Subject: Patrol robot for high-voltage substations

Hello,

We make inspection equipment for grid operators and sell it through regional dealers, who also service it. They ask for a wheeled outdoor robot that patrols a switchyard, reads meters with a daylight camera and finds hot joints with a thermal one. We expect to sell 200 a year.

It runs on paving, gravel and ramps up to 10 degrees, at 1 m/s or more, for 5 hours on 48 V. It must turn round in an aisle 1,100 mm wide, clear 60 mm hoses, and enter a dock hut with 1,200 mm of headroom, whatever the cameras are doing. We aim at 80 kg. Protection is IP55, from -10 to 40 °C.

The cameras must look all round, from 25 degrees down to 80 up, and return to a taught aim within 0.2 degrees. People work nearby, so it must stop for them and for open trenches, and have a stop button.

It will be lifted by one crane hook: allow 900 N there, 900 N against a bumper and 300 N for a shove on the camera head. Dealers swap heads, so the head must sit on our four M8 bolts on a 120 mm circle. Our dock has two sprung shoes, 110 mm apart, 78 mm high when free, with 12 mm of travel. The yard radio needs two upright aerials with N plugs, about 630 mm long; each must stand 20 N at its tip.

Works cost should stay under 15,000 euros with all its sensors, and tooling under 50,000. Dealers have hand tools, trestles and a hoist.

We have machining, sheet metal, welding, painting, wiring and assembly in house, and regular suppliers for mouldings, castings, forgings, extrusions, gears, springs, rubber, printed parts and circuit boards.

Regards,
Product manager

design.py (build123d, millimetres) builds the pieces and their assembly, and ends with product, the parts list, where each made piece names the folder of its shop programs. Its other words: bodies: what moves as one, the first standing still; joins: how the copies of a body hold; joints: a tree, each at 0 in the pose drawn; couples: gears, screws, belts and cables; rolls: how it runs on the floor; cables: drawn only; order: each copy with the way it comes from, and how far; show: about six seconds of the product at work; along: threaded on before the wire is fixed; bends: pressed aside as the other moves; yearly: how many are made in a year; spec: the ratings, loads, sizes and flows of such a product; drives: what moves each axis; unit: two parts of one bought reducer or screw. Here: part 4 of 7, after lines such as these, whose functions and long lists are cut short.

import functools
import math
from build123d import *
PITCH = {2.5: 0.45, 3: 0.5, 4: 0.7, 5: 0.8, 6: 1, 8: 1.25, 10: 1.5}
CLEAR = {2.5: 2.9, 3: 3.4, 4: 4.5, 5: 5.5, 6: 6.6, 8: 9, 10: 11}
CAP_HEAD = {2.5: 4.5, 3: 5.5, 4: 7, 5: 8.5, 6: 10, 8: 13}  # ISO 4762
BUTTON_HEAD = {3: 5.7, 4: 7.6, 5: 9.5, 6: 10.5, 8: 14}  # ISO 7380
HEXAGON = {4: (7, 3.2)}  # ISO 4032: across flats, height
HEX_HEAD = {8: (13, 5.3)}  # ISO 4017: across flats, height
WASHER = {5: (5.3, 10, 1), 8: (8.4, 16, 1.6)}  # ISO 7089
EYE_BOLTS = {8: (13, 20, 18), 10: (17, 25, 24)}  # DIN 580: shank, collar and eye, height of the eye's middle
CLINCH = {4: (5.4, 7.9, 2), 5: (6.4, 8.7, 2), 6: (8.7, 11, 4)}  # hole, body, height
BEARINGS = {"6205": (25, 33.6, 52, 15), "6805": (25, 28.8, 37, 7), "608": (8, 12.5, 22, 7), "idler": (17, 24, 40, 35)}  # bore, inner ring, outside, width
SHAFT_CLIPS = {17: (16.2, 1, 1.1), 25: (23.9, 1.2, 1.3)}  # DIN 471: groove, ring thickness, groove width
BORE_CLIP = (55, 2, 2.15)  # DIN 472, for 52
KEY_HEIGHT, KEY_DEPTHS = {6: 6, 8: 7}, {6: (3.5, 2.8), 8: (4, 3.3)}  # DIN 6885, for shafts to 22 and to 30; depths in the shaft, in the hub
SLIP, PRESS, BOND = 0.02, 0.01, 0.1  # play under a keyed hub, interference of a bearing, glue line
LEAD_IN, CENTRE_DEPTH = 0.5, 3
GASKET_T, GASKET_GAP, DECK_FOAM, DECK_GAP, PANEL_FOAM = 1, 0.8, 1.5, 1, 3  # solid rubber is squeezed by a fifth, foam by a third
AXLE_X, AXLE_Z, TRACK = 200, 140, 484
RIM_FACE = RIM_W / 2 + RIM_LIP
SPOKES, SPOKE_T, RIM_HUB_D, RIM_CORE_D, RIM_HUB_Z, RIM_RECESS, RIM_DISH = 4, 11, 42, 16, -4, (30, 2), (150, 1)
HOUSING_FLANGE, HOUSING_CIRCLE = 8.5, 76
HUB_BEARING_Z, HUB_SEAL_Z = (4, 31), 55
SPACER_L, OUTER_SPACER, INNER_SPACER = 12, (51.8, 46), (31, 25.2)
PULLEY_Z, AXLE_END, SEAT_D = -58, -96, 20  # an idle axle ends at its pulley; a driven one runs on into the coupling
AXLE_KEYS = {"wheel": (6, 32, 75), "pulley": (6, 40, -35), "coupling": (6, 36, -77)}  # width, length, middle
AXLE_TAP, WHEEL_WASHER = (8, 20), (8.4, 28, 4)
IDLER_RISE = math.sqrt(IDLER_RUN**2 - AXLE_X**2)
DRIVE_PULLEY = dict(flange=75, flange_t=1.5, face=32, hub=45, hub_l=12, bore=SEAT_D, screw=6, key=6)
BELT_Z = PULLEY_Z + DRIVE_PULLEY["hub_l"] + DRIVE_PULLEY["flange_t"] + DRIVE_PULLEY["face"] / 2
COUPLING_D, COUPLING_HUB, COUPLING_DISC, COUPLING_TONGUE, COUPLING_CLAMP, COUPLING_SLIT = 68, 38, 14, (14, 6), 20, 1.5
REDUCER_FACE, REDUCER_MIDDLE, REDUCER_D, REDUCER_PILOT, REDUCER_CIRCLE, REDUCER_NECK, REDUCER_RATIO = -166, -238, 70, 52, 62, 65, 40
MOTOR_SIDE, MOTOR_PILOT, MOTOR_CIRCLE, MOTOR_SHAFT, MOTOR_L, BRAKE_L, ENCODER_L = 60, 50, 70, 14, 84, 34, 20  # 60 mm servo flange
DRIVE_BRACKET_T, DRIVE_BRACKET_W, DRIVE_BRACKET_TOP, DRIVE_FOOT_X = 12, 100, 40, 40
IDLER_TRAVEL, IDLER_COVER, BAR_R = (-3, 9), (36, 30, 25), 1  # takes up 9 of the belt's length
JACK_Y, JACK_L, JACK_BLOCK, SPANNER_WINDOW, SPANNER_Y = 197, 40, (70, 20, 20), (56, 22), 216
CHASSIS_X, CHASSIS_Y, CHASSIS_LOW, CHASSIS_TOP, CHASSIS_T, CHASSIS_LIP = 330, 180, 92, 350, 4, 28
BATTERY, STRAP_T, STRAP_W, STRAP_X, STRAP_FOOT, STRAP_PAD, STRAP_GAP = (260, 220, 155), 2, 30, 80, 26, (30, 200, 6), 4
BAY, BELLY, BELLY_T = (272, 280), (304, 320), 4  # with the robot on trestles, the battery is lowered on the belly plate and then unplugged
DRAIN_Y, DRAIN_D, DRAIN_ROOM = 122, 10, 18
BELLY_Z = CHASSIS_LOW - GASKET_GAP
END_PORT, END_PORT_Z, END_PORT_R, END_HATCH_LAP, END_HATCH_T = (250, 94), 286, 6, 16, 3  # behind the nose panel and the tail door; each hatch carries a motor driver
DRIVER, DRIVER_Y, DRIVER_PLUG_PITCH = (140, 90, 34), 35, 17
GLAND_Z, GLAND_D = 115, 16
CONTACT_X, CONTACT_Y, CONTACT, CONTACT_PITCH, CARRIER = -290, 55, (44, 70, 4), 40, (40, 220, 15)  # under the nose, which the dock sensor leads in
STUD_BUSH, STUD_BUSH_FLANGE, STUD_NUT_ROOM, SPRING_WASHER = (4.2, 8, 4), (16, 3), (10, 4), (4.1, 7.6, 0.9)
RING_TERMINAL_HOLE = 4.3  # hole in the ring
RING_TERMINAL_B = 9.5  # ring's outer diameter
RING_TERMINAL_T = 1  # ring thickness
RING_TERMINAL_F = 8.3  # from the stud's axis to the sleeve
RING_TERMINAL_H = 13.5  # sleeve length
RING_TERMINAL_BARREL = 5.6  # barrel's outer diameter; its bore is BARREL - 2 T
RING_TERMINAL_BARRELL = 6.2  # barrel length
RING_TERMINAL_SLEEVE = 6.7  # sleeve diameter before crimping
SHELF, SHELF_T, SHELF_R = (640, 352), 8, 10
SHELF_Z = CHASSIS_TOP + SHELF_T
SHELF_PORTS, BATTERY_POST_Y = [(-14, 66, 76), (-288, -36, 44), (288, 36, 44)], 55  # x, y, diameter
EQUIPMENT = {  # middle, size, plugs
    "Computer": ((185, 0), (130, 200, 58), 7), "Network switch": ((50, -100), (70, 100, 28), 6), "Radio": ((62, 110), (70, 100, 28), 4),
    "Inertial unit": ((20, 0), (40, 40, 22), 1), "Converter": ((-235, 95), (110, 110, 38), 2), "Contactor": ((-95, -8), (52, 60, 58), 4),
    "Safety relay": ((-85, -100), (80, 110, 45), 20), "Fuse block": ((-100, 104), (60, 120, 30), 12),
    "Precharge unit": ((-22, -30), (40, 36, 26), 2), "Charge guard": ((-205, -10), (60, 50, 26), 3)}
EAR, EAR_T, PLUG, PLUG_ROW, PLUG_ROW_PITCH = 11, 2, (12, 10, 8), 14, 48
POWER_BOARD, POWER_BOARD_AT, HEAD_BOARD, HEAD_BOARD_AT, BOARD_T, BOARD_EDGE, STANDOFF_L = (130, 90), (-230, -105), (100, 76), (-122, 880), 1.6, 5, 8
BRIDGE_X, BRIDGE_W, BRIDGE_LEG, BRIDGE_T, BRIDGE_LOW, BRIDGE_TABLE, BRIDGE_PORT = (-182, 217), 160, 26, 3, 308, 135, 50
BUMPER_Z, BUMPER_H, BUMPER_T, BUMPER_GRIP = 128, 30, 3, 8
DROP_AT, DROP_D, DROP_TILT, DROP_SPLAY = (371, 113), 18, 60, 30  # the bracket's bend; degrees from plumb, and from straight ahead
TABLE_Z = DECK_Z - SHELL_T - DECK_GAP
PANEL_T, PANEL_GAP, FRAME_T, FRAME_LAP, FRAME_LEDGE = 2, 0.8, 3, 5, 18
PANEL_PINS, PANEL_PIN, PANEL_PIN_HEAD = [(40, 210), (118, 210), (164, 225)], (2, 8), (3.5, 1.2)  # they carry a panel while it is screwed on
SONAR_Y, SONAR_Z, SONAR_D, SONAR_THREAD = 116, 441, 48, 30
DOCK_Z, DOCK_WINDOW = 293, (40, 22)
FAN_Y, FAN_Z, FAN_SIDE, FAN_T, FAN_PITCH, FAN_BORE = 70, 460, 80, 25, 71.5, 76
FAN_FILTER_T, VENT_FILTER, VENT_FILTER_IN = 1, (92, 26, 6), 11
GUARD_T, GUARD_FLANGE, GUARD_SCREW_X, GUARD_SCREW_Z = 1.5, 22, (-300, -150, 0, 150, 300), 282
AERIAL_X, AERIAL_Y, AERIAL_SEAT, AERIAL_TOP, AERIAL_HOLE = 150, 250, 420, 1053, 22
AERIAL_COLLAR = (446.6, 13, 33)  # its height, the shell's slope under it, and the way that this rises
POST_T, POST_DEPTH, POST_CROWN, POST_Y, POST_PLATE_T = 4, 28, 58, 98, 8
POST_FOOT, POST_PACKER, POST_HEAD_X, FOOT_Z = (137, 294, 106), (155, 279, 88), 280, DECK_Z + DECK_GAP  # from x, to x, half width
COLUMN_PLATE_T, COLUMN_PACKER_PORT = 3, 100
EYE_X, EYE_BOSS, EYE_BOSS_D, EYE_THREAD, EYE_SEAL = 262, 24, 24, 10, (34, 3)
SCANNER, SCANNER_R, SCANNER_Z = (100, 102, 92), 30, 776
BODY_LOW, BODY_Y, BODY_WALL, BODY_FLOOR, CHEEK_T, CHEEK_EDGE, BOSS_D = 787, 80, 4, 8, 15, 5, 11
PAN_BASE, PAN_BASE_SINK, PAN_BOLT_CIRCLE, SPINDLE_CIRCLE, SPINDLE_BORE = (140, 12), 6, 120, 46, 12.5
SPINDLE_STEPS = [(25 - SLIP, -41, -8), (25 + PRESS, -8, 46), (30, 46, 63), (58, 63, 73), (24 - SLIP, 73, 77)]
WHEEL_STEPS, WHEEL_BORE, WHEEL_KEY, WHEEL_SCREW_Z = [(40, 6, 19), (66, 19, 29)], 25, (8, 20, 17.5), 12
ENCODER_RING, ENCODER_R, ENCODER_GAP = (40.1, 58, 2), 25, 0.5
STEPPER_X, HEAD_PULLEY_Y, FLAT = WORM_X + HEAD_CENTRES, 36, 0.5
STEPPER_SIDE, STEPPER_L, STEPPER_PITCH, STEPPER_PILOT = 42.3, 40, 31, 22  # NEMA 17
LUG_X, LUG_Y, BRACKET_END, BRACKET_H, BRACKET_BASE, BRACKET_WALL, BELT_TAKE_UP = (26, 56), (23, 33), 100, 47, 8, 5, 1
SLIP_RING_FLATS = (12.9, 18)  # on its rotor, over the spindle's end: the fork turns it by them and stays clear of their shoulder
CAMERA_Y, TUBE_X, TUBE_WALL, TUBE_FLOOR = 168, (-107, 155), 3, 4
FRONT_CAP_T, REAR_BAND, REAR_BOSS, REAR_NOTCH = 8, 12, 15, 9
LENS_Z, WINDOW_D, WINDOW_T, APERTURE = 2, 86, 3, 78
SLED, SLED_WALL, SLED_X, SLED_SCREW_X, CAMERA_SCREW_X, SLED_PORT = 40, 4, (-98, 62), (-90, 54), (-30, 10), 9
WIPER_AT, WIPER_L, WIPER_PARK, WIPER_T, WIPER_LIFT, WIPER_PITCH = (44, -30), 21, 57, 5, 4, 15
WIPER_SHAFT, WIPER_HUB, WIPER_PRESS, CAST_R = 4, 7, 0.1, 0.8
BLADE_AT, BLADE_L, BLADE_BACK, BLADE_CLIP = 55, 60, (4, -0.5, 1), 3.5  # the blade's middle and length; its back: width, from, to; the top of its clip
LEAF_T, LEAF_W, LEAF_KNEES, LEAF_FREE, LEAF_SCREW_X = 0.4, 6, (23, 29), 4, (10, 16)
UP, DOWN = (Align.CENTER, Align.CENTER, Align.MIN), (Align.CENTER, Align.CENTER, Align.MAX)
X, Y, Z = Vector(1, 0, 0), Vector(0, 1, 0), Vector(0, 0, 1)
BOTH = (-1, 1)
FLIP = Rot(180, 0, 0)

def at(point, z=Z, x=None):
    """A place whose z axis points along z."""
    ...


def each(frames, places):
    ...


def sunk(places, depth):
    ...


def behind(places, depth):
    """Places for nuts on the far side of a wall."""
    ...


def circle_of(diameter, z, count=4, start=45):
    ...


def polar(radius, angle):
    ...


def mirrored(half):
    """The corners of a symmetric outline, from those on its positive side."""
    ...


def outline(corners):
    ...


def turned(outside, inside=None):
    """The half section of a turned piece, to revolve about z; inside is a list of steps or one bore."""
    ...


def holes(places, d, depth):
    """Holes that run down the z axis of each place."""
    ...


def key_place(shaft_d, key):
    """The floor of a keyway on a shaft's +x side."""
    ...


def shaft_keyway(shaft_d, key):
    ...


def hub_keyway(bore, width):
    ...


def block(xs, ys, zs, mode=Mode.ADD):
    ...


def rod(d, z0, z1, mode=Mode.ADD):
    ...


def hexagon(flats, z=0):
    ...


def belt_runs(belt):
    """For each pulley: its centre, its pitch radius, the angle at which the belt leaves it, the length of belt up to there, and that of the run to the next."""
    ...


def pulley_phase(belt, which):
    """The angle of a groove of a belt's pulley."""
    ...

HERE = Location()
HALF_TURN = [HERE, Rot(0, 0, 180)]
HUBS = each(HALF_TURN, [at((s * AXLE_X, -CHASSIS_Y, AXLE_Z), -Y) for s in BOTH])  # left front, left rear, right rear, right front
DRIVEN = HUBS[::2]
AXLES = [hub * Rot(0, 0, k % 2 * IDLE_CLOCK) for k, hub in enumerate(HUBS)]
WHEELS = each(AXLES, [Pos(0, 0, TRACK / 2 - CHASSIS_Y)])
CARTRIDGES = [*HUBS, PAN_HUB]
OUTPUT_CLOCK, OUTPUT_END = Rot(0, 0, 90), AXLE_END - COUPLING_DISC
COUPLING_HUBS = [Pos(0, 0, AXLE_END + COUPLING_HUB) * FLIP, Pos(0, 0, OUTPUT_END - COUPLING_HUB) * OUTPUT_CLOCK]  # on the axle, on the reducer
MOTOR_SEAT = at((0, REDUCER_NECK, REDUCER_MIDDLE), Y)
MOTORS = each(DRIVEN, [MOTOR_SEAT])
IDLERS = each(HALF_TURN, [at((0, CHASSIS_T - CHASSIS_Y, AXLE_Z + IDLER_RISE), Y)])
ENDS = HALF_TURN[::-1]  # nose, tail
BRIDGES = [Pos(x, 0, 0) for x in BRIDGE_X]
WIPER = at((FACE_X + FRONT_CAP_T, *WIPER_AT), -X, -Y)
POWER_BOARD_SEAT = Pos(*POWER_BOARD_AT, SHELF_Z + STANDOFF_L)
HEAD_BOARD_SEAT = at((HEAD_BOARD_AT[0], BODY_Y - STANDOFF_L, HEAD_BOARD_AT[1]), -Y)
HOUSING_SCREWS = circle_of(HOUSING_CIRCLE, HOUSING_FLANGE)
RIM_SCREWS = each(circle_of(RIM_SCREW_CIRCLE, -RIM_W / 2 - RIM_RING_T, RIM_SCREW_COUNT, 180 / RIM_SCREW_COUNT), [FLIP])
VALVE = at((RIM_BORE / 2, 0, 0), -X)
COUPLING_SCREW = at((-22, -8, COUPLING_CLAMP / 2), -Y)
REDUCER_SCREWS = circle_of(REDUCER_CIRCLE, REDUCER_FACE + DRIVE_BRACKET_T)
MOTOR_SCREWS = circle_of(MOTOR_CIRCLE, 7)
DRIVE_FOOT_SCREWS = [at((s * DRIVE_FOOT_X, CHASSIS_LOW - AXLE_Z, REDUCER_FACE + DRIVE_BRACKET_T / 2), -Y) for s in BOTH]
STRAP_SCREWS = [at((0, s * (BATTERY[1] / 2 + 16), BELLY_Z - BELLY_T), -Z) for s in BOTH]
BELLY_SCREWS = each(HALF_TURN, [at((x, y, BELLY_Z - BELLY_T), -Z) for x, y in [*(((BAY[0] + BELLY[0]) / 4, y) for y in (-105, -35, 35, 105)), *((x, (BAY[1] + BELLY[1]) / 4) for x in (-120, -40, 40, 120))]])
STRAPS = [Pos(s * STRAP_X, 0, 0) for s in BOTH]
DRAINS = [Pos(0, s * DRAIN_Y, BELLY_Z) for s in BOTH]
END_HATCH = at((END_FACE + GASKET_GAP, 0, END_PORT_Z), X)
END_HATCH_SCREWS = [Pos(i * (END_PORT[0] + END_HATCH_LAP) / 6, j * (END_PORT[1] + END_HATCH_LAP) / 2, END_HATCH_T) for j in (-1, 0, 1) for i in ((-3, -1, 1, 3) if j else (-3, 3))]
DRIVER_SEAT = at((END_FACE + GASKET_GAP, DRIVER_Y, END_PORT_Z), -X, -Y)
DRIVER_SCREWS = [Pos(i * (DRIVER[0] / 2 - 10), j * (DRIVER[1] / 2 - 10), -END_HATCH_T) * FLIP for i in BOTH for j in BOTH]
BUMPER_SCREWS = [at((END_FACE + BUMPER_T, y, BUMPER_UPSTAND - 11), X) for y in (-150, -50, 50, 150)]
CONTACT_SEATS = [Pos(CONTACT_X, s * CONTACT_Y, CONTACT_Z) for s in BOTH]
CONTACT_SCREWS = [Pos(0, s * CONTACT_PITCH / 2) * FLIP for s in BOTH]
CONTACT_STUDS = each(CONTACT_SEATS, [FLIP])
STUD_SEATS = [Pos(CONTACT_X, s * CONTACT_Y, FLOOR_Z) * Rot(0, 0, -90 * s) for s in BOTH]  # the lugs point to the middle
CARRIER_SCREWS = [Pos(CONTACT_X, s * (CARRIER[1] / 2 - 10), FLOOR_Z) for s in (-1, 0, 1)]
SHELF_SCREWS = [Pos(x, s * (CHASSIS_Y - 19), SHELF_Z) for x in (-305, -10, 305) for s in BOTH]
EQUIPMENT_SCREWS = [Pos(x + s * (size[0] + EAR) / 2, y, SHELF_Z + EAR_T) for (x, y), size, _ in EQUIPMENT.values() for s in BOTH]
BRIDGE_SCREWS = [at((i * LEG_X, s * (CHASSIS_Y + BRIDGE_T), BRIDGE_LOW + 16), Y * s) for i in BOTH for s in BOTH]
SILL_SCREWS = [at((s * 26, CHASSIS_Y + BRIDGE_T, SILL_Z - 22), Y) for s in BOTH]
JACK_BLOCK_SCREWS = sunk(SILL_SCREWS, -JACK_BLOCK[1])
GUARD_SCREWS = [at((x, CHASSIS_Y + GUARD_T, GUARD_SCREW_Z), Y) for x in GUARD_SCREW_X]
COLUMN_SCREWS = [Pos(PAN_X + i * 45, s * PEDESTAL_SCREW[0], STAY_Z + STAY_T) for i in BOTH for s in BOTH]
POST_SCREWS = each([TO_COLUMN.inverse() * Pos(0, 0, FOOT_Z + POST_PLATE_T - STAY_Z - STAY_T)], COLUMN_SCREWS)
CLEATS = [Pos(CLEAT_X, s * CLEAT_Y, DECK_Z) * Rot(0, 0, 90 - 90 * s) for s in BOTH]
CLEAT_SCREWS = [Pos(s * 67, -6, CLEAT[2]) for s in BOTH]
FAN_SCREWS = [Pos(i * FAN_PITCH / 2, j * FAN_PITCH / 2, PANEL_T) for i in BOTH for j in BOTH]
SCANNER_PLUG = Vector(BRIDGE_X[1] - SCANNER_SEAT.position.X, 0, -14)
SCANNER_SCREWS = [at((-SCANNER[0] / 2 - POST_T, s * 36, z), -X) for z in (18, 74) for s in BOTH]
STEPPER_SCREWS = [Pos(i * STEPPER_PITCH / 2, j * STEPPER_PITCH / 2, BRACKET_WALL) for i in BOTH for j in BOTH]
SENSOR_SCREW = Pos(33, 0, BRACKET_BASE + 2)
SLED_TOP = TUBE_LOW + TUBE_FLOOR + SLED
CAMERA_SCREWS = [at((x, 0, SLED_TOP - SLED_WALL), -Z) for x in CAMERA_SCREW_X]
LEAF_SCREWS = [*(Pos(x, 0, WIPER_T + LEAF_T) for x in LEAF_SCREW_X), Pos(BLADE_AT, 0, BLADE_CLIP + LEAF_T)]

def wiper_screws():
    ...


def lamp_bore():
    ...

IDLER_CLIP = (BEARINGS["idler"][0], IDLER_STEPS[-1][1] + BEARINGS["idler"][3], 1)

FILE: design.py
# ================================================================ standard parts
@functools.cache
def make_screw(name):
    """A standard screw by its name, such as ISO4762 M4x12."""
    standard, size = name.split()
    d, length = (float(v) for v in size.lstrip("M").split("x"))
    with BuildPart() as screw:
        if standard == "TAPPING":
            revolve(Plane.XZ * outline([(0, -length), (0.1 * d, -length), (d / 2, 0.8 * d - length), (d / 2, 0), (0.95 * d, 0), (0.95 * d, 0.83 * d, 0.35 * d), (0, 0.83 * d)]), Axis.Z)
        else:
            lead = min(0.12 * d, 0.6)
            revolve(Plane.XZ * outline([(0, -length), (d / 2 - lead, -length), (d / 2, lead - length), (d / 2, 0), (0, 0)]), Axis.Z)
        top = {"ISO4762": d, "ISO7380": 0.55 * d, "TAPPING": 0.83 * d}.get(standard, 0)
        if standard == "ISO4762":
            rod(CAP_HEAD[d], 0, top)
            chamfer(screw.edges().sort_by(Axis.Z)[-1], d / 10)
        elif standard == "ISO7380":
            r = BUTTON_HEAD[d] / 2
            revolve(Plane.XZ * outline([(0, 0), (r, 0), (r, 0.15 * top), (0.75 * r, 0.7 * top, 0.8 * r), (0.42 * r, top), (0, top)]), Axis.Z)
        elif standard == "ISO10642":
            Cone(d / 2, 1.12 * d, 0.62 * d, align=DOWN)
        if standard == "ISO4017":
            extrude(hexagon(HEX_HEAD[d][0]), HEX_HEAD[d][1])
        else:
            extrude(hexagon((0.5 if standard == "ISO4026" else 0.8 if standard == "ISO4762" else 0.62) * d, top), -0.4 * d, mode=Mode.SUBTRACT)
    return screw.part


def make_nut(d, flats, height):
    with BuildPart() as nut:
        extrude(hexagon(flats), height)
        rod(d, 0, height, Mode.SUBTRACT)
    return nut.part


def make_clinch_nut(d):
    hole, body, height = CLINCH[d]
    with BuildPart() as nut:
        rod(body, 0, height)
        rod(hole, -0.9, 0)
        rod(d, -1, height, Mode.SUBTRACT)
    return nut.part


def make_ring(bore, outside, width):
    """A washer, or without a bore a pin or pane."""
    with BuildPart() as ring:
        rod(outside, 0, width)
        if bore:
            rod(bore, 0, width, Mode.SUBTRACT)
    return ring.part


def make_inner_ring(size):
    bore, middle, _, width = BEARINGS[size]
    return make_ring(bore, middle, width)


def make_outer_ring(size):
    _, middle, outside, width = BEARINGS[size]
    with BuildPart() as ring:
        rod(outside, 0, width)
        chamfer(ring.edges().filter_by(GeomType.CIRCLE), 0.3)
        rod(middle + 0.1, 0, width, Mode.SUBTRACT)
    return ring.part


def make_circlip(bore, outside, thickness):
    with BuildPart() as clip:
        add(make_ring(bore, outside, thickness))
        block((-2, 2), (-outside, 0), (0, thickness), Mode.SUBTRACT)
    return clip.part


def make_shaft_clip(d):
    root, thickness, _ = SHAFT_CLIPS[d]
    return make_circlip(root, d + 3.5, thickness)


def make_seal(bore, outside, width):
    r, h = bore / 2, (outside - bore) / 2
    section = [(0.3, 0), (0.93, 0), (1, 0.1), (1, 0.9), (0.93, 1), (0.72, 1), (0.72, 0.28), (0.4, 0.28), (0.4, 0.95), (0.25, 0.95), (0, 0.74), (0, 0.7), (0.25, 0.28)]
    with BuildPart() as seal:
        revolve(Plane.XZ * outline([(r + a * h, b * width) for a, b in section]), Axis.Z)
    return seal.part


def make_key(width, length, *_):
    with BuildPart() as key:
        with BuildSketch():
            SlotOverall(length, width)
        extrude(amount=KEY_HEIGHT[width])
    return key.part


def make_belt(belt):
    runs, p = belt_runs(belt), belt["pitch"]
    length = sum(runs[-1][3:]) + runs[0][1] * ((runs[-1][2] - runs[0][2]) % math.tau)

    def point(s, h):
        """The point so far along the pitch line, and so high over it."""
        k = max(j for j, run in enumerate(runs) if run[3] <= s)
        (centre, r, angle, start, run), (next_centre, next_r, *_) = runs[k], runs[(k + 1) % len(runs)]
        if s <= start + run:
            return centre + Vector(r + h, start - s).rotate(Axis.Z, math.degrees(angle))
        return next_centre + Vector(polar(next_r + h, math.degrees(angle - (s - start - run) / next_r)))

    ends = [*(run[3] for run in runs[1:]), length]
    back = [[point(s, belt["back"]) for s in (start, start + run, (start + run + end) / 2)] for (*_, start, run), end in zip(runs, ends)]
    tooth = [(-0.31, 0), (-0.2, 1), (0.2, 1), (0.31, 0)]
    inside = [point((k + 0.5 + u) * p, -belt["land"] - h * belt["tooth"]) for k in range(round(length / p)) for u, h in tooth]
    with BuildPart() as part:
        with BuildLine() as edge:
            for (a, b, middle), (c, *_) in zip(back, [*back[1:], back[0]]):
                Line(a, b)
                ThreePointArc(b, middle, c)
        extrude(Pos(0, 0, -belt["width"] / 2) * Face(edge.wire(), [Wire.make_polygon(inside)]), belt["width"], dir=Z)
    return part.part


def make_pulley(pulley, belt, which):
    """One of a belt's pulleys: the hub stands on z = 0, the set screw lies along x."""
    teeth, first = belt["pulleys"][which][0], pulley_phase(belt, which)
    r, z = belt_runs(belt)[which][1] - belt["land"], pulley["hub_l"] + pulley["flange_t"]
    gap = [(-0.36, 0), (-0.24, 1.08), (0.24, 1.08), (0.36, 0)]
    with BuildPart() as part:
        rod(pulley["hub"], 0, z)
        for low in (pulley["hub_l"], z + pulley["face"]):
            rod(pulley["flange"], low, low + pulley["flange_t"])
        extrude(Pos(0, 0, z) * outline([polar(r - h * belt["tooth"], first + (k + u) * 360 / teeth) for k in range(teeth) for u, h in gap]), pulley["face"])
        rod(pulley["bore"], 0, 50, Mode.SUBTRACT)
        if pulley["key"]:
            hub_keyway(pulley["bore"], pulley["key"])
        if pulley["screw"]:
            holes([pulley_screw(pulley, pulley["hub"] / 2)], pulley["screw"], pulley["hub"] / 2)
    return part.part


def pulley_screw(pulley, radius):
    return at((radius, 0, pulley["hub_l"] / 2 + (4 if pulley["key"] else 0) / 2), X)


# ================================================================ bought units
def make_reducer_case():
    middle, half = REDUCER_MIDDLE, REDUCER_D / 2
    with BuildPart() as case:
        block((-half, half), (-half, half), (middle - half, middle + half))
        chamfer(case.edges(), 3)
        rod(REDUCER_D - 1, middle, REDUCER_FACE)
        rod(REDUCER_PILOT, REDUCER_FACE, REDUCER_FACE + 5)
        with Locations(MOTOR_SEAT):
            Cylinder(27, REDUCER_NECK, align=DOWN)
            Box(MOTOR_SIDE, MOTOR_SIDE, 14, align=DOWN)
        rod(SEAT_D + 0.1, middle + 11, REDUCER_FACE + 5, Mode.SUBTRACT)
        holes([MOTOR_SEAT], MOTOR_PILOT + 0.05, 3.5)
        holes([MOTOR_SEAT], 24.1, REDUCER_NECK + 10)
        holes(sunk(each([MOTOR_SEAT], MOTOR_SCREWS), 7) + sunk(REDUCER_SCREWS, DRIVE_BRACKET_T), 5, 11)
    return case.part


REDUCER_KEY = (*AXLE_KEYS["coupling"][:2], OUTPUT_END - COUPLING_HUB / 2)


def make_reducer_output():
    with BuildPart() as shaft:
        revolve(turned([(SEAT_D - SLIP, REDUCER_MIDDLE + 12.5, OUTPUT_END)]), Axis.Z)
        shaft_keyway(SEAT_D, REDUCER_KEY)
    return shaft.part


def make_coupling_hub():
    """A slit collar clamps the shaft; the tongue slides in the disc."""
    r, (width, height) = COUPLING_D / 2, COUPLING_TONGUE
    with BuildPart() as hub:
        rod(COUPLING_D, 0, COUPLING_HUB + height)
        for s in BOTH:
            block((s * width / 2, s * r), (-r, r), (COUPLING_HUB, COUPLING_HUB + height), Mode.SUBTRACT)
        rod(SEAT_D, 0, COUPLING_HUB + height, Mode.SUBTRACT)
        hub_keyway(SEAT_D, REDUCER_KEY[0])
        block((-r, 0), (-COUPLING_SLIT / 2, COUPLING_SLIT / 2), (0, COUPLING_CLAMP), Mode.SUBTRACT)
        block((-r, 0), (-r, r), (COUPLING_CLAMP, COUPLING_CLAMP + COUPLING_SLIT), Mode.SUBTRACT)
        holes([COUPLING_SCREW * FLIP], CAP_HEAD[6] + 1, r)
        holes([COUPLING_SCREW], CLEAR[6], -COUPLING_SCREW.position.Y)
        holes([COUPLING_SCREW], 6, COUPLING_D)
    return hub.part


def make_coupling_disc():
    width, height = COUPLING_TONGUE
    with BuildPart() as disc:
        rod(COUPLING_D, OUTPUT_END, AXLE_END)
        with Locations(*each(COUPLING_HUBS, [Pos(0, 0, COUPLING_HUB)])):
            Box(width, COUPLING_D, height + 0.2, align=UP, mode=Mode.SUBTRACT)
    return disc.part


def make_reducer_input():
    with BuildPart() as sleeve:
        rod(24, -REDUCER_NECK - 10, -5)
        rod(MOTOR_SHAFT, -30, -5, Mode.SUBTRACT)
    return sleeve.part


def motor_case(z0, z1):
    with BuildSketch(Plane.XY.offset(z0)) as section:
        Rectangle(MOTOR_SIDE, MOTOR_SIDE)
        with PolarLocations(MOTOR_CIRCLE / 2 + 3, 4, 45):
            Circle(8, mode=Mode.SUBTRACT)
    extrude(section.sketch, z1 - z0)


def make_wheel_motor():
    with BuildPart() as motor:
        Box(MOTOR_SIDE, MOTOR_SIDE, 7, align=UP)
        motor_case(7, MOTOR_L)
        rod(MOTOR_PILOT, -3, 0)
        block((-MOTOR_SIDE / 2 - 12, -MOTOR_SIDE / 2), (-10, 10), (MOTOR_L - 22, MOTOR_L - 2))
        rod(MOTOR_SHAFT + 0.1, -3, MOTOR_L, Mode.SUBTRACT)
        rod(31, 14, MOTOR_L - 14, Mode.SUBTRACT)
        holes(MOTOR_SCREWS, CLEAR[5], 7)
    return motor.part


def make_motor_rotor():
    with BuildPart() as rotor:
        rod(MOTOR_SHAFT, -30, MOTOR_L + BRAKE_L)
        rod(30, 15, MOTOR_L - 15)
    return rotor.part


def make_motor_brake():
    with BuildPart() as brake:
        motor_case(MOTOR_L, MOTOR_L + BRAKE_L)
        rod(MOTOR_SHAFT + 0.1, MOTOR_L, MOTOR_L + BRAKE_L, Mode.SUBTRACT)
    return brake.part


def make_motor_encoder():
    with BuildPart() as encoder:
        rod(MOTOR_SIDE - 4, MOTOR_L + BRAKE_L, MOTOR_L + BRAKE_L + ENCODER_L)
        fillet(encoder.edges().sort_by(Axis.Z)[-1], 4)
    return encoder.part


def make_stepper():
    with BuildPart() as motor:
        Box(STEPPER_SIDE, STEPPER_SIDE, STEPPER_L, align=DOWN)
        chamfer(motor.edges().filter_by(Axis.Z), 4.5)
        rod(STEPPER_PILOT, 0, 2)
        rod(5.1, 4 - STEPPER_L, 2, Mode.SUBTRACT)
        holes(sunk(STEPPER_SCREWS, BRACKET_WALL), 3, 4.5)
    return motor.part


def make_flatted_shaft(d, z0, z1, flat_from):
    with BuildPart() as shaft:
        rod(d, z0, z1)
        block((d / 2 - FLAT, d), (-d, d), (flat_from, z1), Mode.SUBTRACT)
    return shaft.part


def make_wiper_motor():
    with BuildPart() as motor:
        rod(20, -24, 0)
        rod(17, -52, -24)
        rod(4.1, -12, 0, Mode.SUBTRACT)
        holes(sunk(each([WIPER.inverse()], wiper_screws()), FRONT_CAP_T), 2.5, 5.5)
    return motor.part


def make_wiper_blade():
    """The lip flips over on its thin neck at each turn."""
    half = [(0.25, -WIPER_LIFT - WIPER_PRESS), (0.35, -3), (1.3, -2.2), (0.25, -2.2), (0.25, -1.5), (BLADE_BACK[0] / 2, -1.5), (BLADE_BACK[0] / 2, BLADE_BACK[1])]
    with BuildPart() as blade:
        extrude(Plane.YZ.offset(BLADE_AT) * outline(mirrored(half)), BLADE_L / 2, both=True)
    return blade.part


def make_wiper_blade_back():  # its clip rocks, so that the lip lies evenly
    width, low, high = BLADE_BACK
    with BuildPart() as back:
        with Locations((BLADE_AT, 0, low)):
            Box(BLADE_L, width, high - low, align=UP)
            Cylinder(LEAF_W / 2, BLADE_CLIP - low, align=UP)
        holes(LEAF_SCREWS[2:], 2.5, LEAF_T + BLADE_CLIP - low)
    return back.part


def make_encoder_head():
    with BuildPart() as sensor:
        block((ENCODER_R - 4, 38), (-6, 6), (BRACKET_BASE, BRACKET_BASE + 2))
        block((ENCODER_R - 4, ENCODER_R + 4), (-6, 6), (BRACKET_BASE, WHEEL_STEPS[1][1] - ENCODER_RING[2] - ENCODER_GAP))
        holes([SENSOR_SCREW], 3.2, 2)
    return sensor.part


SLIP_RING_Z = -SPINDLE_STEPS[0][1] - BODY_FLOOR


def make_slip_ring_stator():
    with BuildPart() as stator:
        rod(SPINDLE_BORE - 0.1, SLIP_RING_Z - 30, SLIP_RING_Z)
        rod(24, SLIP_RING_Z, SLIP_RING_Z + 3)
        rod(10.1, SLIP_RING_Z - 20, SLIP_RING_Z + 3, Mode.SUBTRACT)
    return stator.part


def make_slip_ring_rotor():
    low, high = (SLIP_RING_Z + z for z in SLIP_RING_FLATS)
    with BuildPart() as rotor:
        rod(10, SLIP_RING_Z - 20, high)
        for s in BOTH:
            block((-6, 6), (4 * s, 6 * s), (low, high), Mode.SUBTRACT)
    return rotor.part


def make_camera(lens_d, lens_l, length):
    """A camera on its sled: the lens barrel just behind the window, then the case."""
    front = TUBE_X[0] + 4
    with BuildPart() as camera:
        block((front + lens_l, front + length), (-25, 25), (SLED_TOP, 2 * LENS_Z - SLED_TOP))
        chamfer(camera.edges().filter_by(Axis.X), 3)
        with Locations(at((front, 0, LENS_Z), X)):
            Cylinder(lens_d / 2, lens_l, align=UP)
            Cone(lens_d / 2 - 3, lens_d / 2 - 9, 5, align=UP, mode=Mode.SUBTRACT)
        holes(sunk(CAMERA_SCREWS, SLED_WALL), 3, 6)
    return camera.part


def make_lamp_module():
    seat = lamp_bore()[1][2]
    with BuildPart() as lamp:
        rod(47.8, seat - 22, seat)
        with Locations((0, 0, seat - 22)):
            Cone(22, 6, 16, align=UP, mode=Mode.SUBTRACT)
    return lamp.part


BATTERY_POSTS = [(SHELF_PORTS[0][0] + x, BATTERY_POST_Y) for x in (-20, 0, 20)]  # plus, minus, data


def make_battery():
    with BuildPart() as battery:
        Box(*BATTERY, align=UP)
        fillet(battery.edges(), 5)
        with Locations(*[(x, y, BATTERY[2]) for x, y in BATTERY_POSTS]):
            Cylinder(7, 10, align=UP)
    return battery.part


DRIVER_PLUGS = [(DRIVER[0] / 2 + PLUG[2], k * DRIVER_PLUG_PITCH, DRIVER[2] / 2) for k in range(-2, 3)]  # supply, motor, CAN, stop, encoder


def make_motor_driver():
    with BuildPart() as driver:
        Box(*DRIVER, align=UP)
        with Locations((0, 0, DRIVER[2])):
            with GridLocations(10, 0, 12, 1):
                Box(5, DRIVER[1], 12, mode=Mode.SUBTRACT)
        with Locations(*[at(p, X, Z) for p in DRIVER_PLUGS]):
            Box(16, *PLUG[1:], align=DOWN)
        holes(sunk(DRIVER_SCREWS, END_HATCH_T), 4, 9)
    return driver.part


def plug(name, k):
    """The top of a plug on a unit of the equipment plate."""
    (x, y), size, count = EQUIPMENT[name]
    row, k = divmod(k, PLUG_ROW)
    count = min(count, PLUG_ROW)
    return Vector(x - size[0] / 2 + 10 + row * PLUG_ROW_PITCH, y + (k - (count - 1) / 2) * min(20, (size[1] - 6) / count), SHELF_Z + size[2] + PLUG[2])


def make_equipment(name):
    (x, y), size, count = EQUIPMENT[name]
    with BuildPart() as unit:
        Box(*size, align=UP)
        fillet(unit.edges().filter_by(Axis.Z), 3)
        Box(size[0] + 2 * EAR, size[1] / 2, EAR_T, align=UP)
        with Locations(*[plug(name, k) - Vector(x, y, SHELF_Z) for k in range(count)]):
            Box(*PLUG, align=DOWN)
        if size[0] > 100:  # cooling fins
            with Locations((12, 0, size[2])):
                with GridLocations(9, 0, (size[0] - 30) // 9, 1):
                    Box(5, size[1], 20, mode=Mode.SUBTRACT)
        holes([Pos(s * (size[0] + EAR) / 2, 0, EAR_T) for s in BOTH], CLEAR[4], EAR_T)
    return unit.part


def make_scanner():
    with BuildPart() as scanner:
        Box(*SCANNER, align=UP)
        fillet(scanner.edges().filter_by(Axis.Z).group_by(Axis.X)[-1], SCANNER_R)
        with Locations(SCANNER_PLUG):
            Cylinder(8, -SCANNER_PLUG.Z, align=UP)
        holes(sunk(SCANNER_SCREWS, POST_T), 5, 9)
    return scanner.part


def make_revolved(half):
    """A round bought part from the corners (radius, z) of its side, bottom to top."""
    with BuildPart() as part:
        revolve(Plane.XZ * outline([(0, half[0][1]), *half, (0, half[-1][1])]), Axis.Z)
    return part.part


SCANNER_HOOD = [(47, 0), (47, 6), (40, 8), (46, 58), (47, 58), (47, 68, 4)]
SWITCH_STEM = [(11, -14), (11, 0)]
STOP_BODY = [*SWITCH_STEM, (16, 0), (16, 18, 1.5)]
STOP_HEAD = [(16.5, 18), (17, 29, 3), (22, 31, 1), (22, 36, 2), (12, 39, 20)]
RESET_BUTTON = [*SWITCH_STEM, (13, 0), (13, 2), (12, 3), (9, 3), (9, 2.4)]
SONAR = [(SONAR_THREAD / 2, -36), (SONAR_THREAD / 2, 0), (SONAR_D / 2, 0), (SONAR_D / 2, 3, 2)]
DROP_BARREL = [(7, -24), (DROP_D / 2, -22), (DROP_D / 2, 0), (12, 0), (12, 4), (DROP_D / 2, 4), (DROP_D / 2, 14, 2)]
GROOVED_PIN = [(0.4 * PANEL_PIN[0], -PANEL_PIN[1]), (PANEL_PIN[0] / 2, LEAD_IN - PANEL_PIN[1]), (PANEL_PIN[0] / 2, 0), (PANEL_PIN_HEAD[0] / 2, 0), (PANEL_PIN_HEAD[0] / 2, PANEL_PIN_HEAD[1], 1)]
BLANKING_PLUG = [(3, -CHASSIS_T - 3), (CLEAR[8] / 2 + 0.6, -CHASSIS_T - 0.5), (CLEAR[8] / 2 + 0.6, -CHASSIS_T), (CLEAR[8] / 2 + 0.2, -CHASSIS_T), (CLEAR[8] / 2 + 0.2, 0), (7, 0), (7, 1.5, 1)]
AERIAL_SOCKET = [(5, -22), (5, -8), (11, -8), (11, -BRIDGE_T), (8, -BRIDGE_T), (8, 15)]
DRAIN_VALVE = [(3, -BELLY_T - 4), (DRAIN_D / 2 + 0.6, -BELLY_T - 0.5), (DRAIN_D / 2 + 0.6, -BELLY_T), (DRAIN_D / 2 + 0.2, -BELLY_T), (DRAIN_D / 2 + 0.2, 0), (7, 0), (7, 1)]
HEAD_SOCKET, HEAD_PLUG = [(6, -20), (6, -10), (9, -10), (9, 0), (SPINDLE_BORE / 2 - 0.05, 0), (SPINDLE_BORE / 2 - 0.05, 10)], [(7, -62), (10, -56), (10, -12, 1)]


def make_head_plug():
    with BuildPart() as plug_body:
        add(make_revolved(HEAD_PLUG))
        rod(12, HEAD_SOCKET[0][1], 0, Mode.SUBTRACT)
    return plug_body.part


def make_drain_valve():
    with BuildPart() as valve:
        add(make_revolved(DRAIN_VALVE))
        rod(3, DRAIN_VALVE[0][1], DRAIN_VALVE[-1][1], Mode.SUBTRACT)
    return valve.part


def make_stud_bush():
    bore, d, length = STUD_BUSH
    with BuildPart() as bush:
        rod(STUD_BUSH_FLANGE[0], 0, STUD_BUSH_FLANGE[1])
        rod(d, -length, 0)
        rod(bore, -length, STUD_BUSH_FLANGE[1], Mode.SUBTRACT)
    return bush.part


def make_ring_terminal_terminal():
    with BuildPart() as terminal:
        with BuildSketch():
            Circle(RING_TERMINAL_B / 2)
            with Locations((RING_TERMINAL_F / 2 - 0.1, 0)):
                Rectangle(RING_TERMINAL_F - 0.2, 0.85 * RING_TERMINAL_BARREL)  # the neck, which runs into the barrel
            Circle(RING_TERMINAL_HOLE / 2, mode=Mode.SUBTRACT)
        extrude(amount=RING_TERMINAL_T)
        with BuildSketch(Plane.YZ.offset(RING_TERMINAL_F - 0.8)):
            with Locations((0, RING_TERMINAL_BARREL / 2)):
                Circle(RING_TERMINAL_BARREL / 2)
                Circle(RING_TERMINAL_BARREL / 2 - RING_TERMINAL_T, mode=Mode.SUBTRACT)
        extrude(amount=RING_TERMINAL_BARRELL)
    return terminal.part


def make_ring_terminal_sleeve():
    with BuildPart() as sleeve:
        with BuildSketch(Plane.YZ.offset(RING_TERMINAL_F)):
            with Locations((0, RING_TERMINAL_BARREL / 2)):
                Circle(RING_TERMINAL_SLEEVE / 2)
                Circle(RING_TERMINAL_BARREL / 2 + 0.03, mode=Mode.SUBTRACT)
        extrude(amount=RING_TERMINAL_H)
        fillet(sleeve.edges().filter_by(GeomType.CIRCLE).group_by(Axis.X)[-1].sort_by(SortBy.RADIUS)[-1], 0.2)
    return sleeve.part


def make_breather():
    with BuildPart() as breather:
        extrude(hexagon(10), 4)
        rod(6, -6, 0)
        rod(3, -6, 3, Mode.SUBTRACT)
    return breather.part


def make_key_switch():
    with BuildPart() as switch:
        add(make_revolved([*SWITCH_STEM, (13, 0), (13, 3), (11, 4)]))
        with BuildSketch(Plane.XZ):
            with Locations((0, 6)):
                SlotOverall(16, 12)
        extrude(amount=1.5, both=True)
    return switch.part


def make_main_switch():
    with BuildPart() as switch:
        add(make_revolved([*SWITCH_STEM, (16, 0), (16, 4), (9, 4), (9, 8), (20, 8, 2), (20, 19, 3)]))
        with PolarLocations(22, 6):
            Cylinder(5.5, 20, align=UP, mode=Mode.SUBTRACT)
    return switch.part


def make_contact_block():
    with BuildPart() as contacts:
        rod(28, -12, 0)
        block((-14, 14), (-17, 17), (-42, -12))
        rod(22, -11, 0, Mode.SUBTRACT)
    return contacts.part


def make_gland():
    with BuildPart() as gland:
        add(make_revolved([(GLAND_D / 2, -9), (GLAND_D / 2, 0), (9.5, 0), (9.5, 20, 4)]))
        extrude(hexagon(20), 5)
        rod(9, -9, 20, Mode.SUBTRACT)
    return gland.part


def make_port_grommet():
    with BuildPart() as grommet:
        add(make_revolved([(BRIDGE_PORT / 2 + 4, -BRIDGE_T - 3), (BRIDGE_PORT / 2 + 4, -BRIDGE_T), (BRIDGE_PORT / 2 + 0.3, -BRIDGE_T), (BRIDGE_PORT / 2 + 0.3, 0), (20, 0), (8, 16)]))
        rod(11, -BRIDGE_T - 3, 16, Mode.SUBTRACT)
    return grommet.part


def make_dock_sensor():
    with BuildPart() as sensor:
        Box(DOCK_WINDOW[0] + 14, DOCK_WINDOW[1] + 14, 12, align=DOWN)
        with BuildSketch():
            RectangleRounded(DOCK_WINDOW[0] - 0.6, DOCK_WINDOW[1] - 0.6, 2)
        extrude(amount=1)
        with Locations((0, 0, 1)):  # baffles between its eyes
            with GridLocations(DOCK_WINDOW[0] / 4, 0, 3, 1):
                Box(2, DOCK_WINDOW[1] - 2, 1, align=UP)
    return sensor.part


def make_aerial_base():
    with BuildPart() as base:
        add(make_revolved([(10, 4), (10, 50), (12, 51), (12, 147)]))
        rod(16, 4, 16, Mode.SUBTRACT)
    return base.part


def make_aerial_rod():
    top = AERIAL_TOP - AERIAL_SEAT
    return make_revolved([(10.5, 147), (10.5, top - 21), (12.5, top - 20), (12.5, top, 3)])


def make_aerial_collar():
    with BuildPart() as collar:
        with Locations(Pos(0, 0, AERIAL_COLLAR[0] - AERIAL_SEAT) * Rot(0, -AERIAL_COLLAR[1], 0)):
            Cone(17, 13, 5, align=UP)
        rod(20, 0, 60, Mode.SUBTRACT)
    return collar.part


def make_eye_bolt(d):
    shank, eye, height = EYE_BOLTS[d]
    with BuildPart() as bolt:
        add(make_revolved([(0.42 * d, -shank), (d / 2, 1 - shank), (d / 2, 0), (eye / 2, 0), (eye / 2, d / 2), (d / 4, 0.75 * d)]))
        with Locations(Pos(0, 0, height) * Rot(90, 0, 0)):
            Torus((eye + d) / 2, d / 2)
    return bolt.part


def make_eye_boss():
    with BuildPart() as boss:
        revolve(turned([(EYE_BOSS_D, 0, EYE_BOSS)]), Axis.Z)
        rod(EYE_THREAD, 0, EYE_BOSS, Mode.SUBTRACT)
    return boss.part


def make_fan_frame():
    with BuildPart() as frame:
        with BuildSketch():
            RectangleRounded(FAN_SIDE, FAN_SIDE, 3.5)
            Circle(FAN_BORE / 2, mode=Mode.SUBTRACT)
            with GridLocations(FAN_PITCH, FAN_PITCH, 2, 2):
                Circle(CLEAR[4] / 2, mode=Mode.SUBTRACT)
        extrude(amount=FAN_T)
        with BuildSketch():
            Circle(17)
            Rectangle(FAN_BORE + 1, 4)
            Rectangle(4, FAN_BORE + 1)
        extrude(amount=3)
        rod(8, 3, 18)
    return frame.part


def make_fan_filter():
    with BuildPart() as mesh:
        with BuildSketch():
            RectangleRounded(FAN_SIDE, FAN_SIDE, 3.5)
        extrude(amount=FAN_FILTER_T)
        holes(FAN_SCREWS, CLEAR[4], PANEL_T)
    return mesh.part


def make_fan_rotor():
    with BuildPart() as rotor:
        rod(34, 3.4, FAN_T - 1)
        with Locations(*each(circle_of(50, 14, 7), [Rot(40, 0, 0)])):
            Box(21, 22, 1.2)
        rod(8.1, 3, 18.1, Mode.SUBTRACT)
    return rotor.part


def make_standoff():
    with BuildPart() as standoff:
        extrude(hexagon(5.5), STANDOFF_L)
        rod(3, -6, 0)
        rod(3, STANDOFF_L - 6, STANDOFF_L, Mode.SUBTRACT)
    return standoff.part


# ================================================================ the parts list: what each piece is, and where its copies stand
WHITE, HEAD_GREY, BLUE, BLACK = "#f3f4f1 paint", "#dbe1d7 paint", "#23468f paint", "black paint"
SHEET, BAR, CAST, STEEL = "aluminium 5052-H32", "aluminium 6061-T6", "aluminium A356", "structural steel S355"
PIECES, PLACES = {}, {}


def made(name, material, finish, places=(HERE,)):
    PIECES[name], PLACES[name] = {"folder": name.lower().replace(" ", "_"), "material": material, "finish": finish}, list(places)


def standard(name, size, places, **more):
    PIECES[name], PLACES[name] = {"bought": size, "finish": "stainless steel", **more}, list(places)


def bought(name, what, material, finish, grams, places, **more):
    standard(name, what, places, material=material, finish=finish, grams=grams, **more)


def tapped(places, d, depth, pitch=None, male=False):
    return [{"male": male, "d": d, "pitch": pitch or PITCH[d], "from": list(p.position), "to": list((p * Pos(0, 0, -depth)).position)} for p in places]


def lifted(frames, *heights):
    return each(frames, [Pos(0, 0, z) for z in heights])


def on_key(shaft_d, key, z, length):
    """A set screw that bears on a key."""
    return at((shaft_d / 2 - KEY_DEPTHS[key][0] + KEY_HEIGHT[key] + length, 0, z), X)


# All screws and nuts in metal are set with removable threadlocker; those that pass an outer wall, with thread sealant.
# chassis
made("Chassis tub", SHEET, BLACK)
made("Chassis end", SHEET, BLACK, ENDS)
standard("Housing nut", "CLINCH M6", behind(each(HUBS, HOUSING_SCREWS), HOUSING_FLANGE + CHASSIS_T))
standard("Bridge nut", "CLINCH M6", behind(each(BRIDGES, BRIDGE_SCREWS), BRIDGE_T + CHASSIS_T))
standard("Bumper nut", "CLINCH M6", behind(each(ENDS, BUMPER_SCREWS), BUMPER_T + CHASSIS_T))
standard("Sill nut", "CLINCH M5", behind(each(ENDS, SILL_SCREWS), BRIDGE_T + CHASSIS_T))
standard("Plate nut", "CLINCH M5", behind(SHELF_SCREWS, SHELF_T + CHASSIS_T))
made("Sill bracket", SHEET, "aluminium", ENDS)
standard("Sill screw", "ISO7380 M5x30", each(ENDS, JACK_BLOCK_SCREWS))
made("Left wheel guard", SHEET, BLACK)
made("Right wheel guard", SHEET, BLACK)
standard("Guard screw", "ISO7380 M5x10", each(ENDS, GUARD_SCREWS))
standard("Guard nut", "CLINCH M5", behind(PLACES["Guard screw"], GUARD_T + CHASSIS_T))
made("End hatch", SHEET, BLACK, each(ENDS, [END_HATCH]))
made("End gasket", "rubber EPDM", "black rubber", sunk(PLACES["End hatch"], (GASKET_T + GASKET_GAP) / 2))
standard("End hatch screw", "ISO7380 M4x12", each(PLACES["End hatch"], END_HATCH_SCREWS))
standard("End hatch nut", "CLINCH M4", behind(PLACES["End hatch screw"], END_HATCH_T + GASKET_GAP + CHASSIS_T))
made("Bridge", SHEET, "aluminium", BRIDGES[:1])
made("Tower bridge", SHEET, "aluminium", BRIDGES[1:])
made("Bridge rib", SHEET, "aluminium", each(BRIDGES, HALF_TURN))
standard("Bridge screw", "ISO4762 M6x12", each(BRIDGES, BRIDGE_SCREWS))
standard("Table nut", "CLINCH M5", [Pos(p.position.X, p.position.Y, TABLE_Z - BRIDGE_T) * FLIP for p in COLUMN_SCREWS + POST_SCREWS + each(CLEATS, CLEAT_SCREWS)])
made("Column gasket", "foam", "black rubber")
made("Tower gasket", "foam", "black rubber")
bought("Port grommet", "membrane grommet for a 50 hole, EPDM", "rubber EPDM", "black rubber", 26, lifted(BRIDGES[:1], FOOT_Z + COLUMN_PLATE_T) + lifted(BRIDGES[1:], TABLE_Z))
# bearing cartridges
made("Bearing housing", BAR, "black anodised aluminium", CARTRIDGES)
standard("Housing screw", "ISO4762 M6x16", each(CARTRIDGES, HOUSING_SCREWS))
standard("Hub bearing outer", "BEARING 6205", lifted(CARTRIDGES, *HUB_BEARING_Z))
standard("Hub bearing inner", "BEARING 6205", lifted(CARTRIDGES, *HUB_BEARING_Z))

made("Outer spacer", BAR, "aluminium", lifted(CARTRIDGES, HUB_BEARING_Z[1] - SPACER_L))
made("Inner spacer", BAR, "aluminium", PLACES["Outer spacer"])
bought("Housing circlip", "bore circlip DIN 472 52 x 2", "spring steel", "blackened steel", 8, lifted(CARTRIDGES, HUB_BEARING_Z[0] - BORE_CLIP[1]), flexible=True)
bought("Axle circlip", "shaft circlip DIN 471 25 x 1.2", "spring steel", "blackened steel", 2, behind(lifted(CARTRIDGES, HUB_BEARING_Z[0]), 0), flexible=True)
bought("Hub seal", "rotary shaft seal 30 x 47 x 7, type AS, nbr", "rubber NBR", "black rubber", 12, behind(lifted(CARTRIDGES, HUB_SEAL_Z), 0))
# wheels
made("Axle", "alloy steel 42CrMo4", "zinc steel", AXLES[::2])
made("Idle axle", "alloy steel 42CrMo4", "zinc steel", AXLES[1::2])
for use in AXLE_KEYS:
    bought(f"{use.title()} key", "parallel key DIN6885 A {0} x {0} x {1}".format(*AXLE_KEYS[use]), "steel C45", "bright steel", round(AXLE_KEYS[use][0] ** 2 * AXLE_KEYS[use][1] * 0.0074),
           each(DRIVEN if use == "coupling" else AXLES, [key_place(SEAT_D, AXLE_KEYS[use])]))
made("Rim", CAST, "aluminium", WHEELS)
PIECES["Rim"]["inside"] = BLACK
made("Rim ring", SHEET, BLACK, WHEELS)
standard("Rim screw", "ISO7380 M4x12", each(WHEELS, RIM_SCREWS))
bought("Tyre", "pneumatic tyre 280 x 80 for a 6 inch rim, with inner tube and bent valve, 100 kg at 2.5 bar", "rubber", "black rubber", 1050, WHEELS)
bought("Inner tube", PIECES["Tyre"]["bought"], "butyl rubber", "black rubber", 160, WHEELS, flexible=True)
bought("Valve", PIECES["Tyre"]["bought"], "brass", "chrome", 10, each(WHEELS, [VALVE]))
bought("Wheel washer", "shaft end washer 8.4 x 28 x 4, hardened, zinc-plated", "steel C45", "zinc steel", 18, lifted(WHEELS, RIM_FACE - RIM_RECESS[1]))
standard("Wheel screw", "ISO7380 M8x20", lifted(PLACES["Wheel washer"], WHEEL_WASHER[2]), finish="blackened steel")
# wheel drives
bought("Drive pulley", "timing pulley HTD 8M, 28 teeth, 30 mm belt, bore 20, keyway", "aluminium 6061", "aluminium", 345, lifted(AXLES, PULLEY_Z),
       threads=tapped([pulley_screw(DRIVE_PULLEY, DRIVE_PULLEY["hub"] / 2)], 6, 9.7))
standard("Pulley set screw", "ISO4026 M6x10", each(PLACES["Drive pulley"], [on_key(20, 6, pulley_screw(DRIVE_PULLEY, 0).position.Z, 10)]))
bought("Drive belt", "timing belt round-tooth 8 mm, 30 wide, endless, 1056 long, 132 teeth, aramid cords, 2400 N working pull", "rubber", "black rubber", 160, lifted(DRIVEN, BELT_Z), flexible=True)
made("Idler stud", "stainless steel 303", "stainless steel", IDLERS)
made("Idler cover", BAR, "anodised aluminium", each(behind(IDLERS, CHASSIS_T), [Rot(0, 0, 90)]))
standard("Idler washer", "ISO7089 M8", lifted(PLACES["Idler cover"], IDLER_COVER[2]))
standard("Idler screw", "ISO4017 M8x45", lifted(PLACES["Idler washer"], WASHER[8][2]))
made("Jack block", BAR, "anodised aluminium", ENDS)
standard("Jack screw", f"ISO4026 M5x{JACK_L}", each(ENDS, [at((0, JACK_Y, AXLE_Z + IDLER_RISE - IDLER_COVER[0] / 2 - JACK_L), -Z)]))
bought("Idler pulley", "toothed idler pulley HTD 8M, 28 teeth, 30 mm belt, on two sealed ball bearings, bore 17", "aluminium 6061", "aluminium", 330, behind(lifted(IDLERS, IDLER_CLIP[1]), 0))
bought("Idler inner ring", PIECES["Idler pulley"]["bought"], "bearing steel", "steel", 60, PLACES["Idler pulley"])
bought("Idler circlip", "shaft circlip DIN 471 17 x 1", "spring steel", "blackened steel", 0.8, lifted(IDLERS, IDLER_CLIP[1]), flexible=True)
COUPLING = "Oldham coupling 68 x 90, clamping hubs with bore 20 and keyway, 80 N m rated, 160 N m peak, for 2 mm and 2 degrees out of line"
bought("Coupling hub", COUPLING, "aluminium", "aluminium", 330, each(DRIVEN, COUPLING_HUBS), threads=tapped(sunk([COUPLING_SCREW], COUPLING_SLIT / 2 - COUPLING_SCREW.position.Y), 6, 22))
bought("Coupling disc", "disc for an Oldham coupling of 68, acetal", "acetal (POM)", "black plastic", 55, DRIVEN)
standard("Coupling screw", "ISO4762 M6x25", each(PLACES["Coupling hub"], [COUPLING_SCREW]))
made("Drive bracket", BAR, "aluminium", DRIVEN)
standard("Drive foot screw", "ISO7380 M6x16", each(DRIVEN, DRIVE_FOOT_SCREWS))
REDUCER = f"right-angle planetary reducer, frame 70, {REDUCER_RATIO}:1, shaft {SEAT_D}, 50 N m rated, 100 N m peak"
bought("Reducer case", REDUCER, "aluminium", "aluminium", 1500, DRIVEN, threads=tapped(sunk(each([MOTOR_SEAT], MOTOR_SCREWS), 7) + sunk(REDUCER_SCREWS, DRIVE_BRACKET_T), 5, 11))
bought("Reducer output", REDUCER, "steel", "steel", 280, each(DRIVEN, [OUTPUT_CLOCK]))
bought("Reducer input", REDUCER, "steel", "steel", 200, MOTORS)
bought("Reducer key", PIECES["Coupling key"]["bought"], "steel C45", "bright steel", PIECES["Coupling key"]["grams"], each(PLACES["Reducer output"], [key_place(SEAT_D, REDUCER_KEY)]))
standard("Reducer screw", "ISO4762 M5x20", each(DRIVEN, REDUCER_SCREWS))
SERVO = "brushless servo motor 60 mm, 48 V 400 W, 1.27 N m at 3000 rpm, with 24 V spring brake and 2500-line encoder"
bought("Wheel motor", SERVO, "aluminium", BLACK, 950, MOTORS)
bought("Motor rotor", SERVO, "steel", "steel", 350, MOTORS)
bought("Motor brake", SERVO, "steel", "dark grey paint", 380, MOTORS)
bought("Motor encoder", SERVO, "pa6", "black plastic", 60, MOTORS)
standard("Motor screw", "ISO4762 M5x16", each(MOTORS, MOTOR_SCREWS))
bought("Motor driver", "servo driver 48 V, 15 A rated, 30 A peak, CAN, with quick-stop input and two-channel safe torque off", "aluminium", BLACK, 420, each(ENDS, [DRIVER_SEAT]), threads=tapped(sunk(DRIVER_SCREWS, END_HATCH_T), 4, 9))
standard("Driver screw", "ISO7380 M4x10", each(PLACES["Motor driver"], DRIVER_SCREWS))
# supply and electronics
made("Belly plate", SHEET, BLACK)
made("Belly gasket", "rubber EPDM", "black rubber")
standard("Belly washer", "ISO7089 M5", BELLY_SCREWS)  # captive on its screw, whose tip it keeps 4.6 under the belt
standard("Belly screw", "ISO7380 M5x12", lifted(BELLY_SCREWS, WASHER[5][2]))
standard("Belly nut", "CLINCH M5", behind(BELLY_SCREWS, BELLY_T + GASKET_GAP + CHASSIS_T))
made("Battery tray", SHEET, "aluminium")
bought("Drain valve", "push-in duckbill drain valve for a 10 hole, EPDM", "rubber EPDM", "black rubber", 1, DRAINS)
bought("Battery", "LiFePO4 battery pack 48 V 25 Ah, with protection board that refuses charge below 0 C, 60 W heating film fed by the charger, 60 A fuse and thermistor, plug-in terminals", "abs", "blue plastic", 11600, [Pos(0, 0, BELLY_Z + STRAP_T)])
made("Battery strap", SHEET, "aluminium", STRAPS)
bought("Strap pad", "self-adhesive foam strip 200 x 30 x 6", "foam", "black rubber", 5, lifted(STRAPS, BELLY_Z + STRAP_T + BATTERY[2] + STRAP_GAP / 2))
standard("Strap screw", "ISO7380 M6x12", each(STRAPS, STRAP_SCREWS))
standard("Strap nut", "CLINCH M6", behind(PLACES["Strap screw"], BELLY_T + 2 * STRAP_T))
made("Contact carrier", "acetal (POM)", "black plastic")
made("Carrier gasket", "rubber EPDM", "black rubber")
standard("Carrier screw", "ISO4762 M4x16", CARRIER_SCREWS)
made("Charging contact", "copper", "nickel", CONTACT_SEATS)
standard("Contact screw", "ISO10642 M4x16", sunk(each(CONTACT_SEATS, CONTACT_SCREWS), 0.12))
standard("Contact stud", "ISO10642 M4x40", sunk(CONTACT_STUDS, 0.12))
standard("Contact nut", "ISO4032 M4", lifted(CONTACT_SEATS, CONTACT[2]))
bought("Stud bush", "insulating shoulder bush M4, 4.2 x 8 x 4, flange 16 x 3, glass-filled PBT", "PBT-GF30", "black plastic", 1, STUD_SEATS)
standard("Stud nut", "ISO4032 M4", lifted(STUD_SEATS, STUD_BUSH_FLANGE[1]))
bought("Ring lug", "crimp ring terminal M4, yellow, 4-6 mm2", "copper, tinned", "tin", 1.5, lifted(PLACES["Stud nut"], HEXAGON[4][1]))
bought("Lug sleeve", PIECES["Ring lug"]["bought"], "pvc", "yellow plastic", 0.2, PLACES["Ring lug"])
bought("Lug washer", "spring lock washer M4, DIN 127 B, 4.1 x 7.6 x 0.9", "spring steel", "zinc steel", 0.2, lifted(PLACES["Ring lug"], RING_TERMINAL_T))
standard("Lug nut", "ISO4032 M4", lifted(PLACES["Lug washer"], SPRING_WASHER[2]))
made("Equipment plate", "phenolic laminate", "#8a4b24 plastic")
for unit_name, (what, grams) in {
        "Computer": ("fanless computer 15 to 36 V 35 W, -20 to 60 C, CAN and six isolated serial ports", 1700), "Network switch": ("Ethernet switch, 5 ports, 24 V 3 W", 220),
        "Radio": ("wireless bridge 5.8 GHz, two aerial ports, 24 V 8 W", 280), "Inertial unit": ("inertial measuring unit, 6 axes, USB 5 V 1 W", 50),
        "Converter": ("DC converter 48 V to 24 V, 10 A", 560), "Contactor": ("DC contactor 48 V 80 A with mirror contact, coil 24 V 2 W", 220),
        "Safety relay": ("configurable safety relay 24 V 3 W, two channels, 20 ms, with safety-edge, sensor, reset and feedback inputs, six timed outputs of 0.5 A and a force-guided contact of 6 A", 280),
        "Fuse block": ("fuse and terminal block 58 V with minus bar, fuses 40 A, 15 A, 10 A and 2 A", 200),
        "Precharge unit": ("precharge module 48 V, relay with 47 ohm 25 W resistor and voltage monitor", 60),
        "Charge guard": ("ideal-diode module 80 V 15 A, two stages in series, 6 milliohm", 90)}.items():
    bought(unit_name, what, "aluminium", "dark grey paint", grams, [Pos(*EQUIPMENT[unit_name][0], SHELF_Z)])
standard("Equipment screw", "ISO4762 M4x10", EQUIPMENT_SCREWS)
made("Power board", "FR4", "green plastic", [POWER_BOARD_SEAT])
made("Head board", "FR4", "green plastic", [HEAD_BOARD_SEAT])
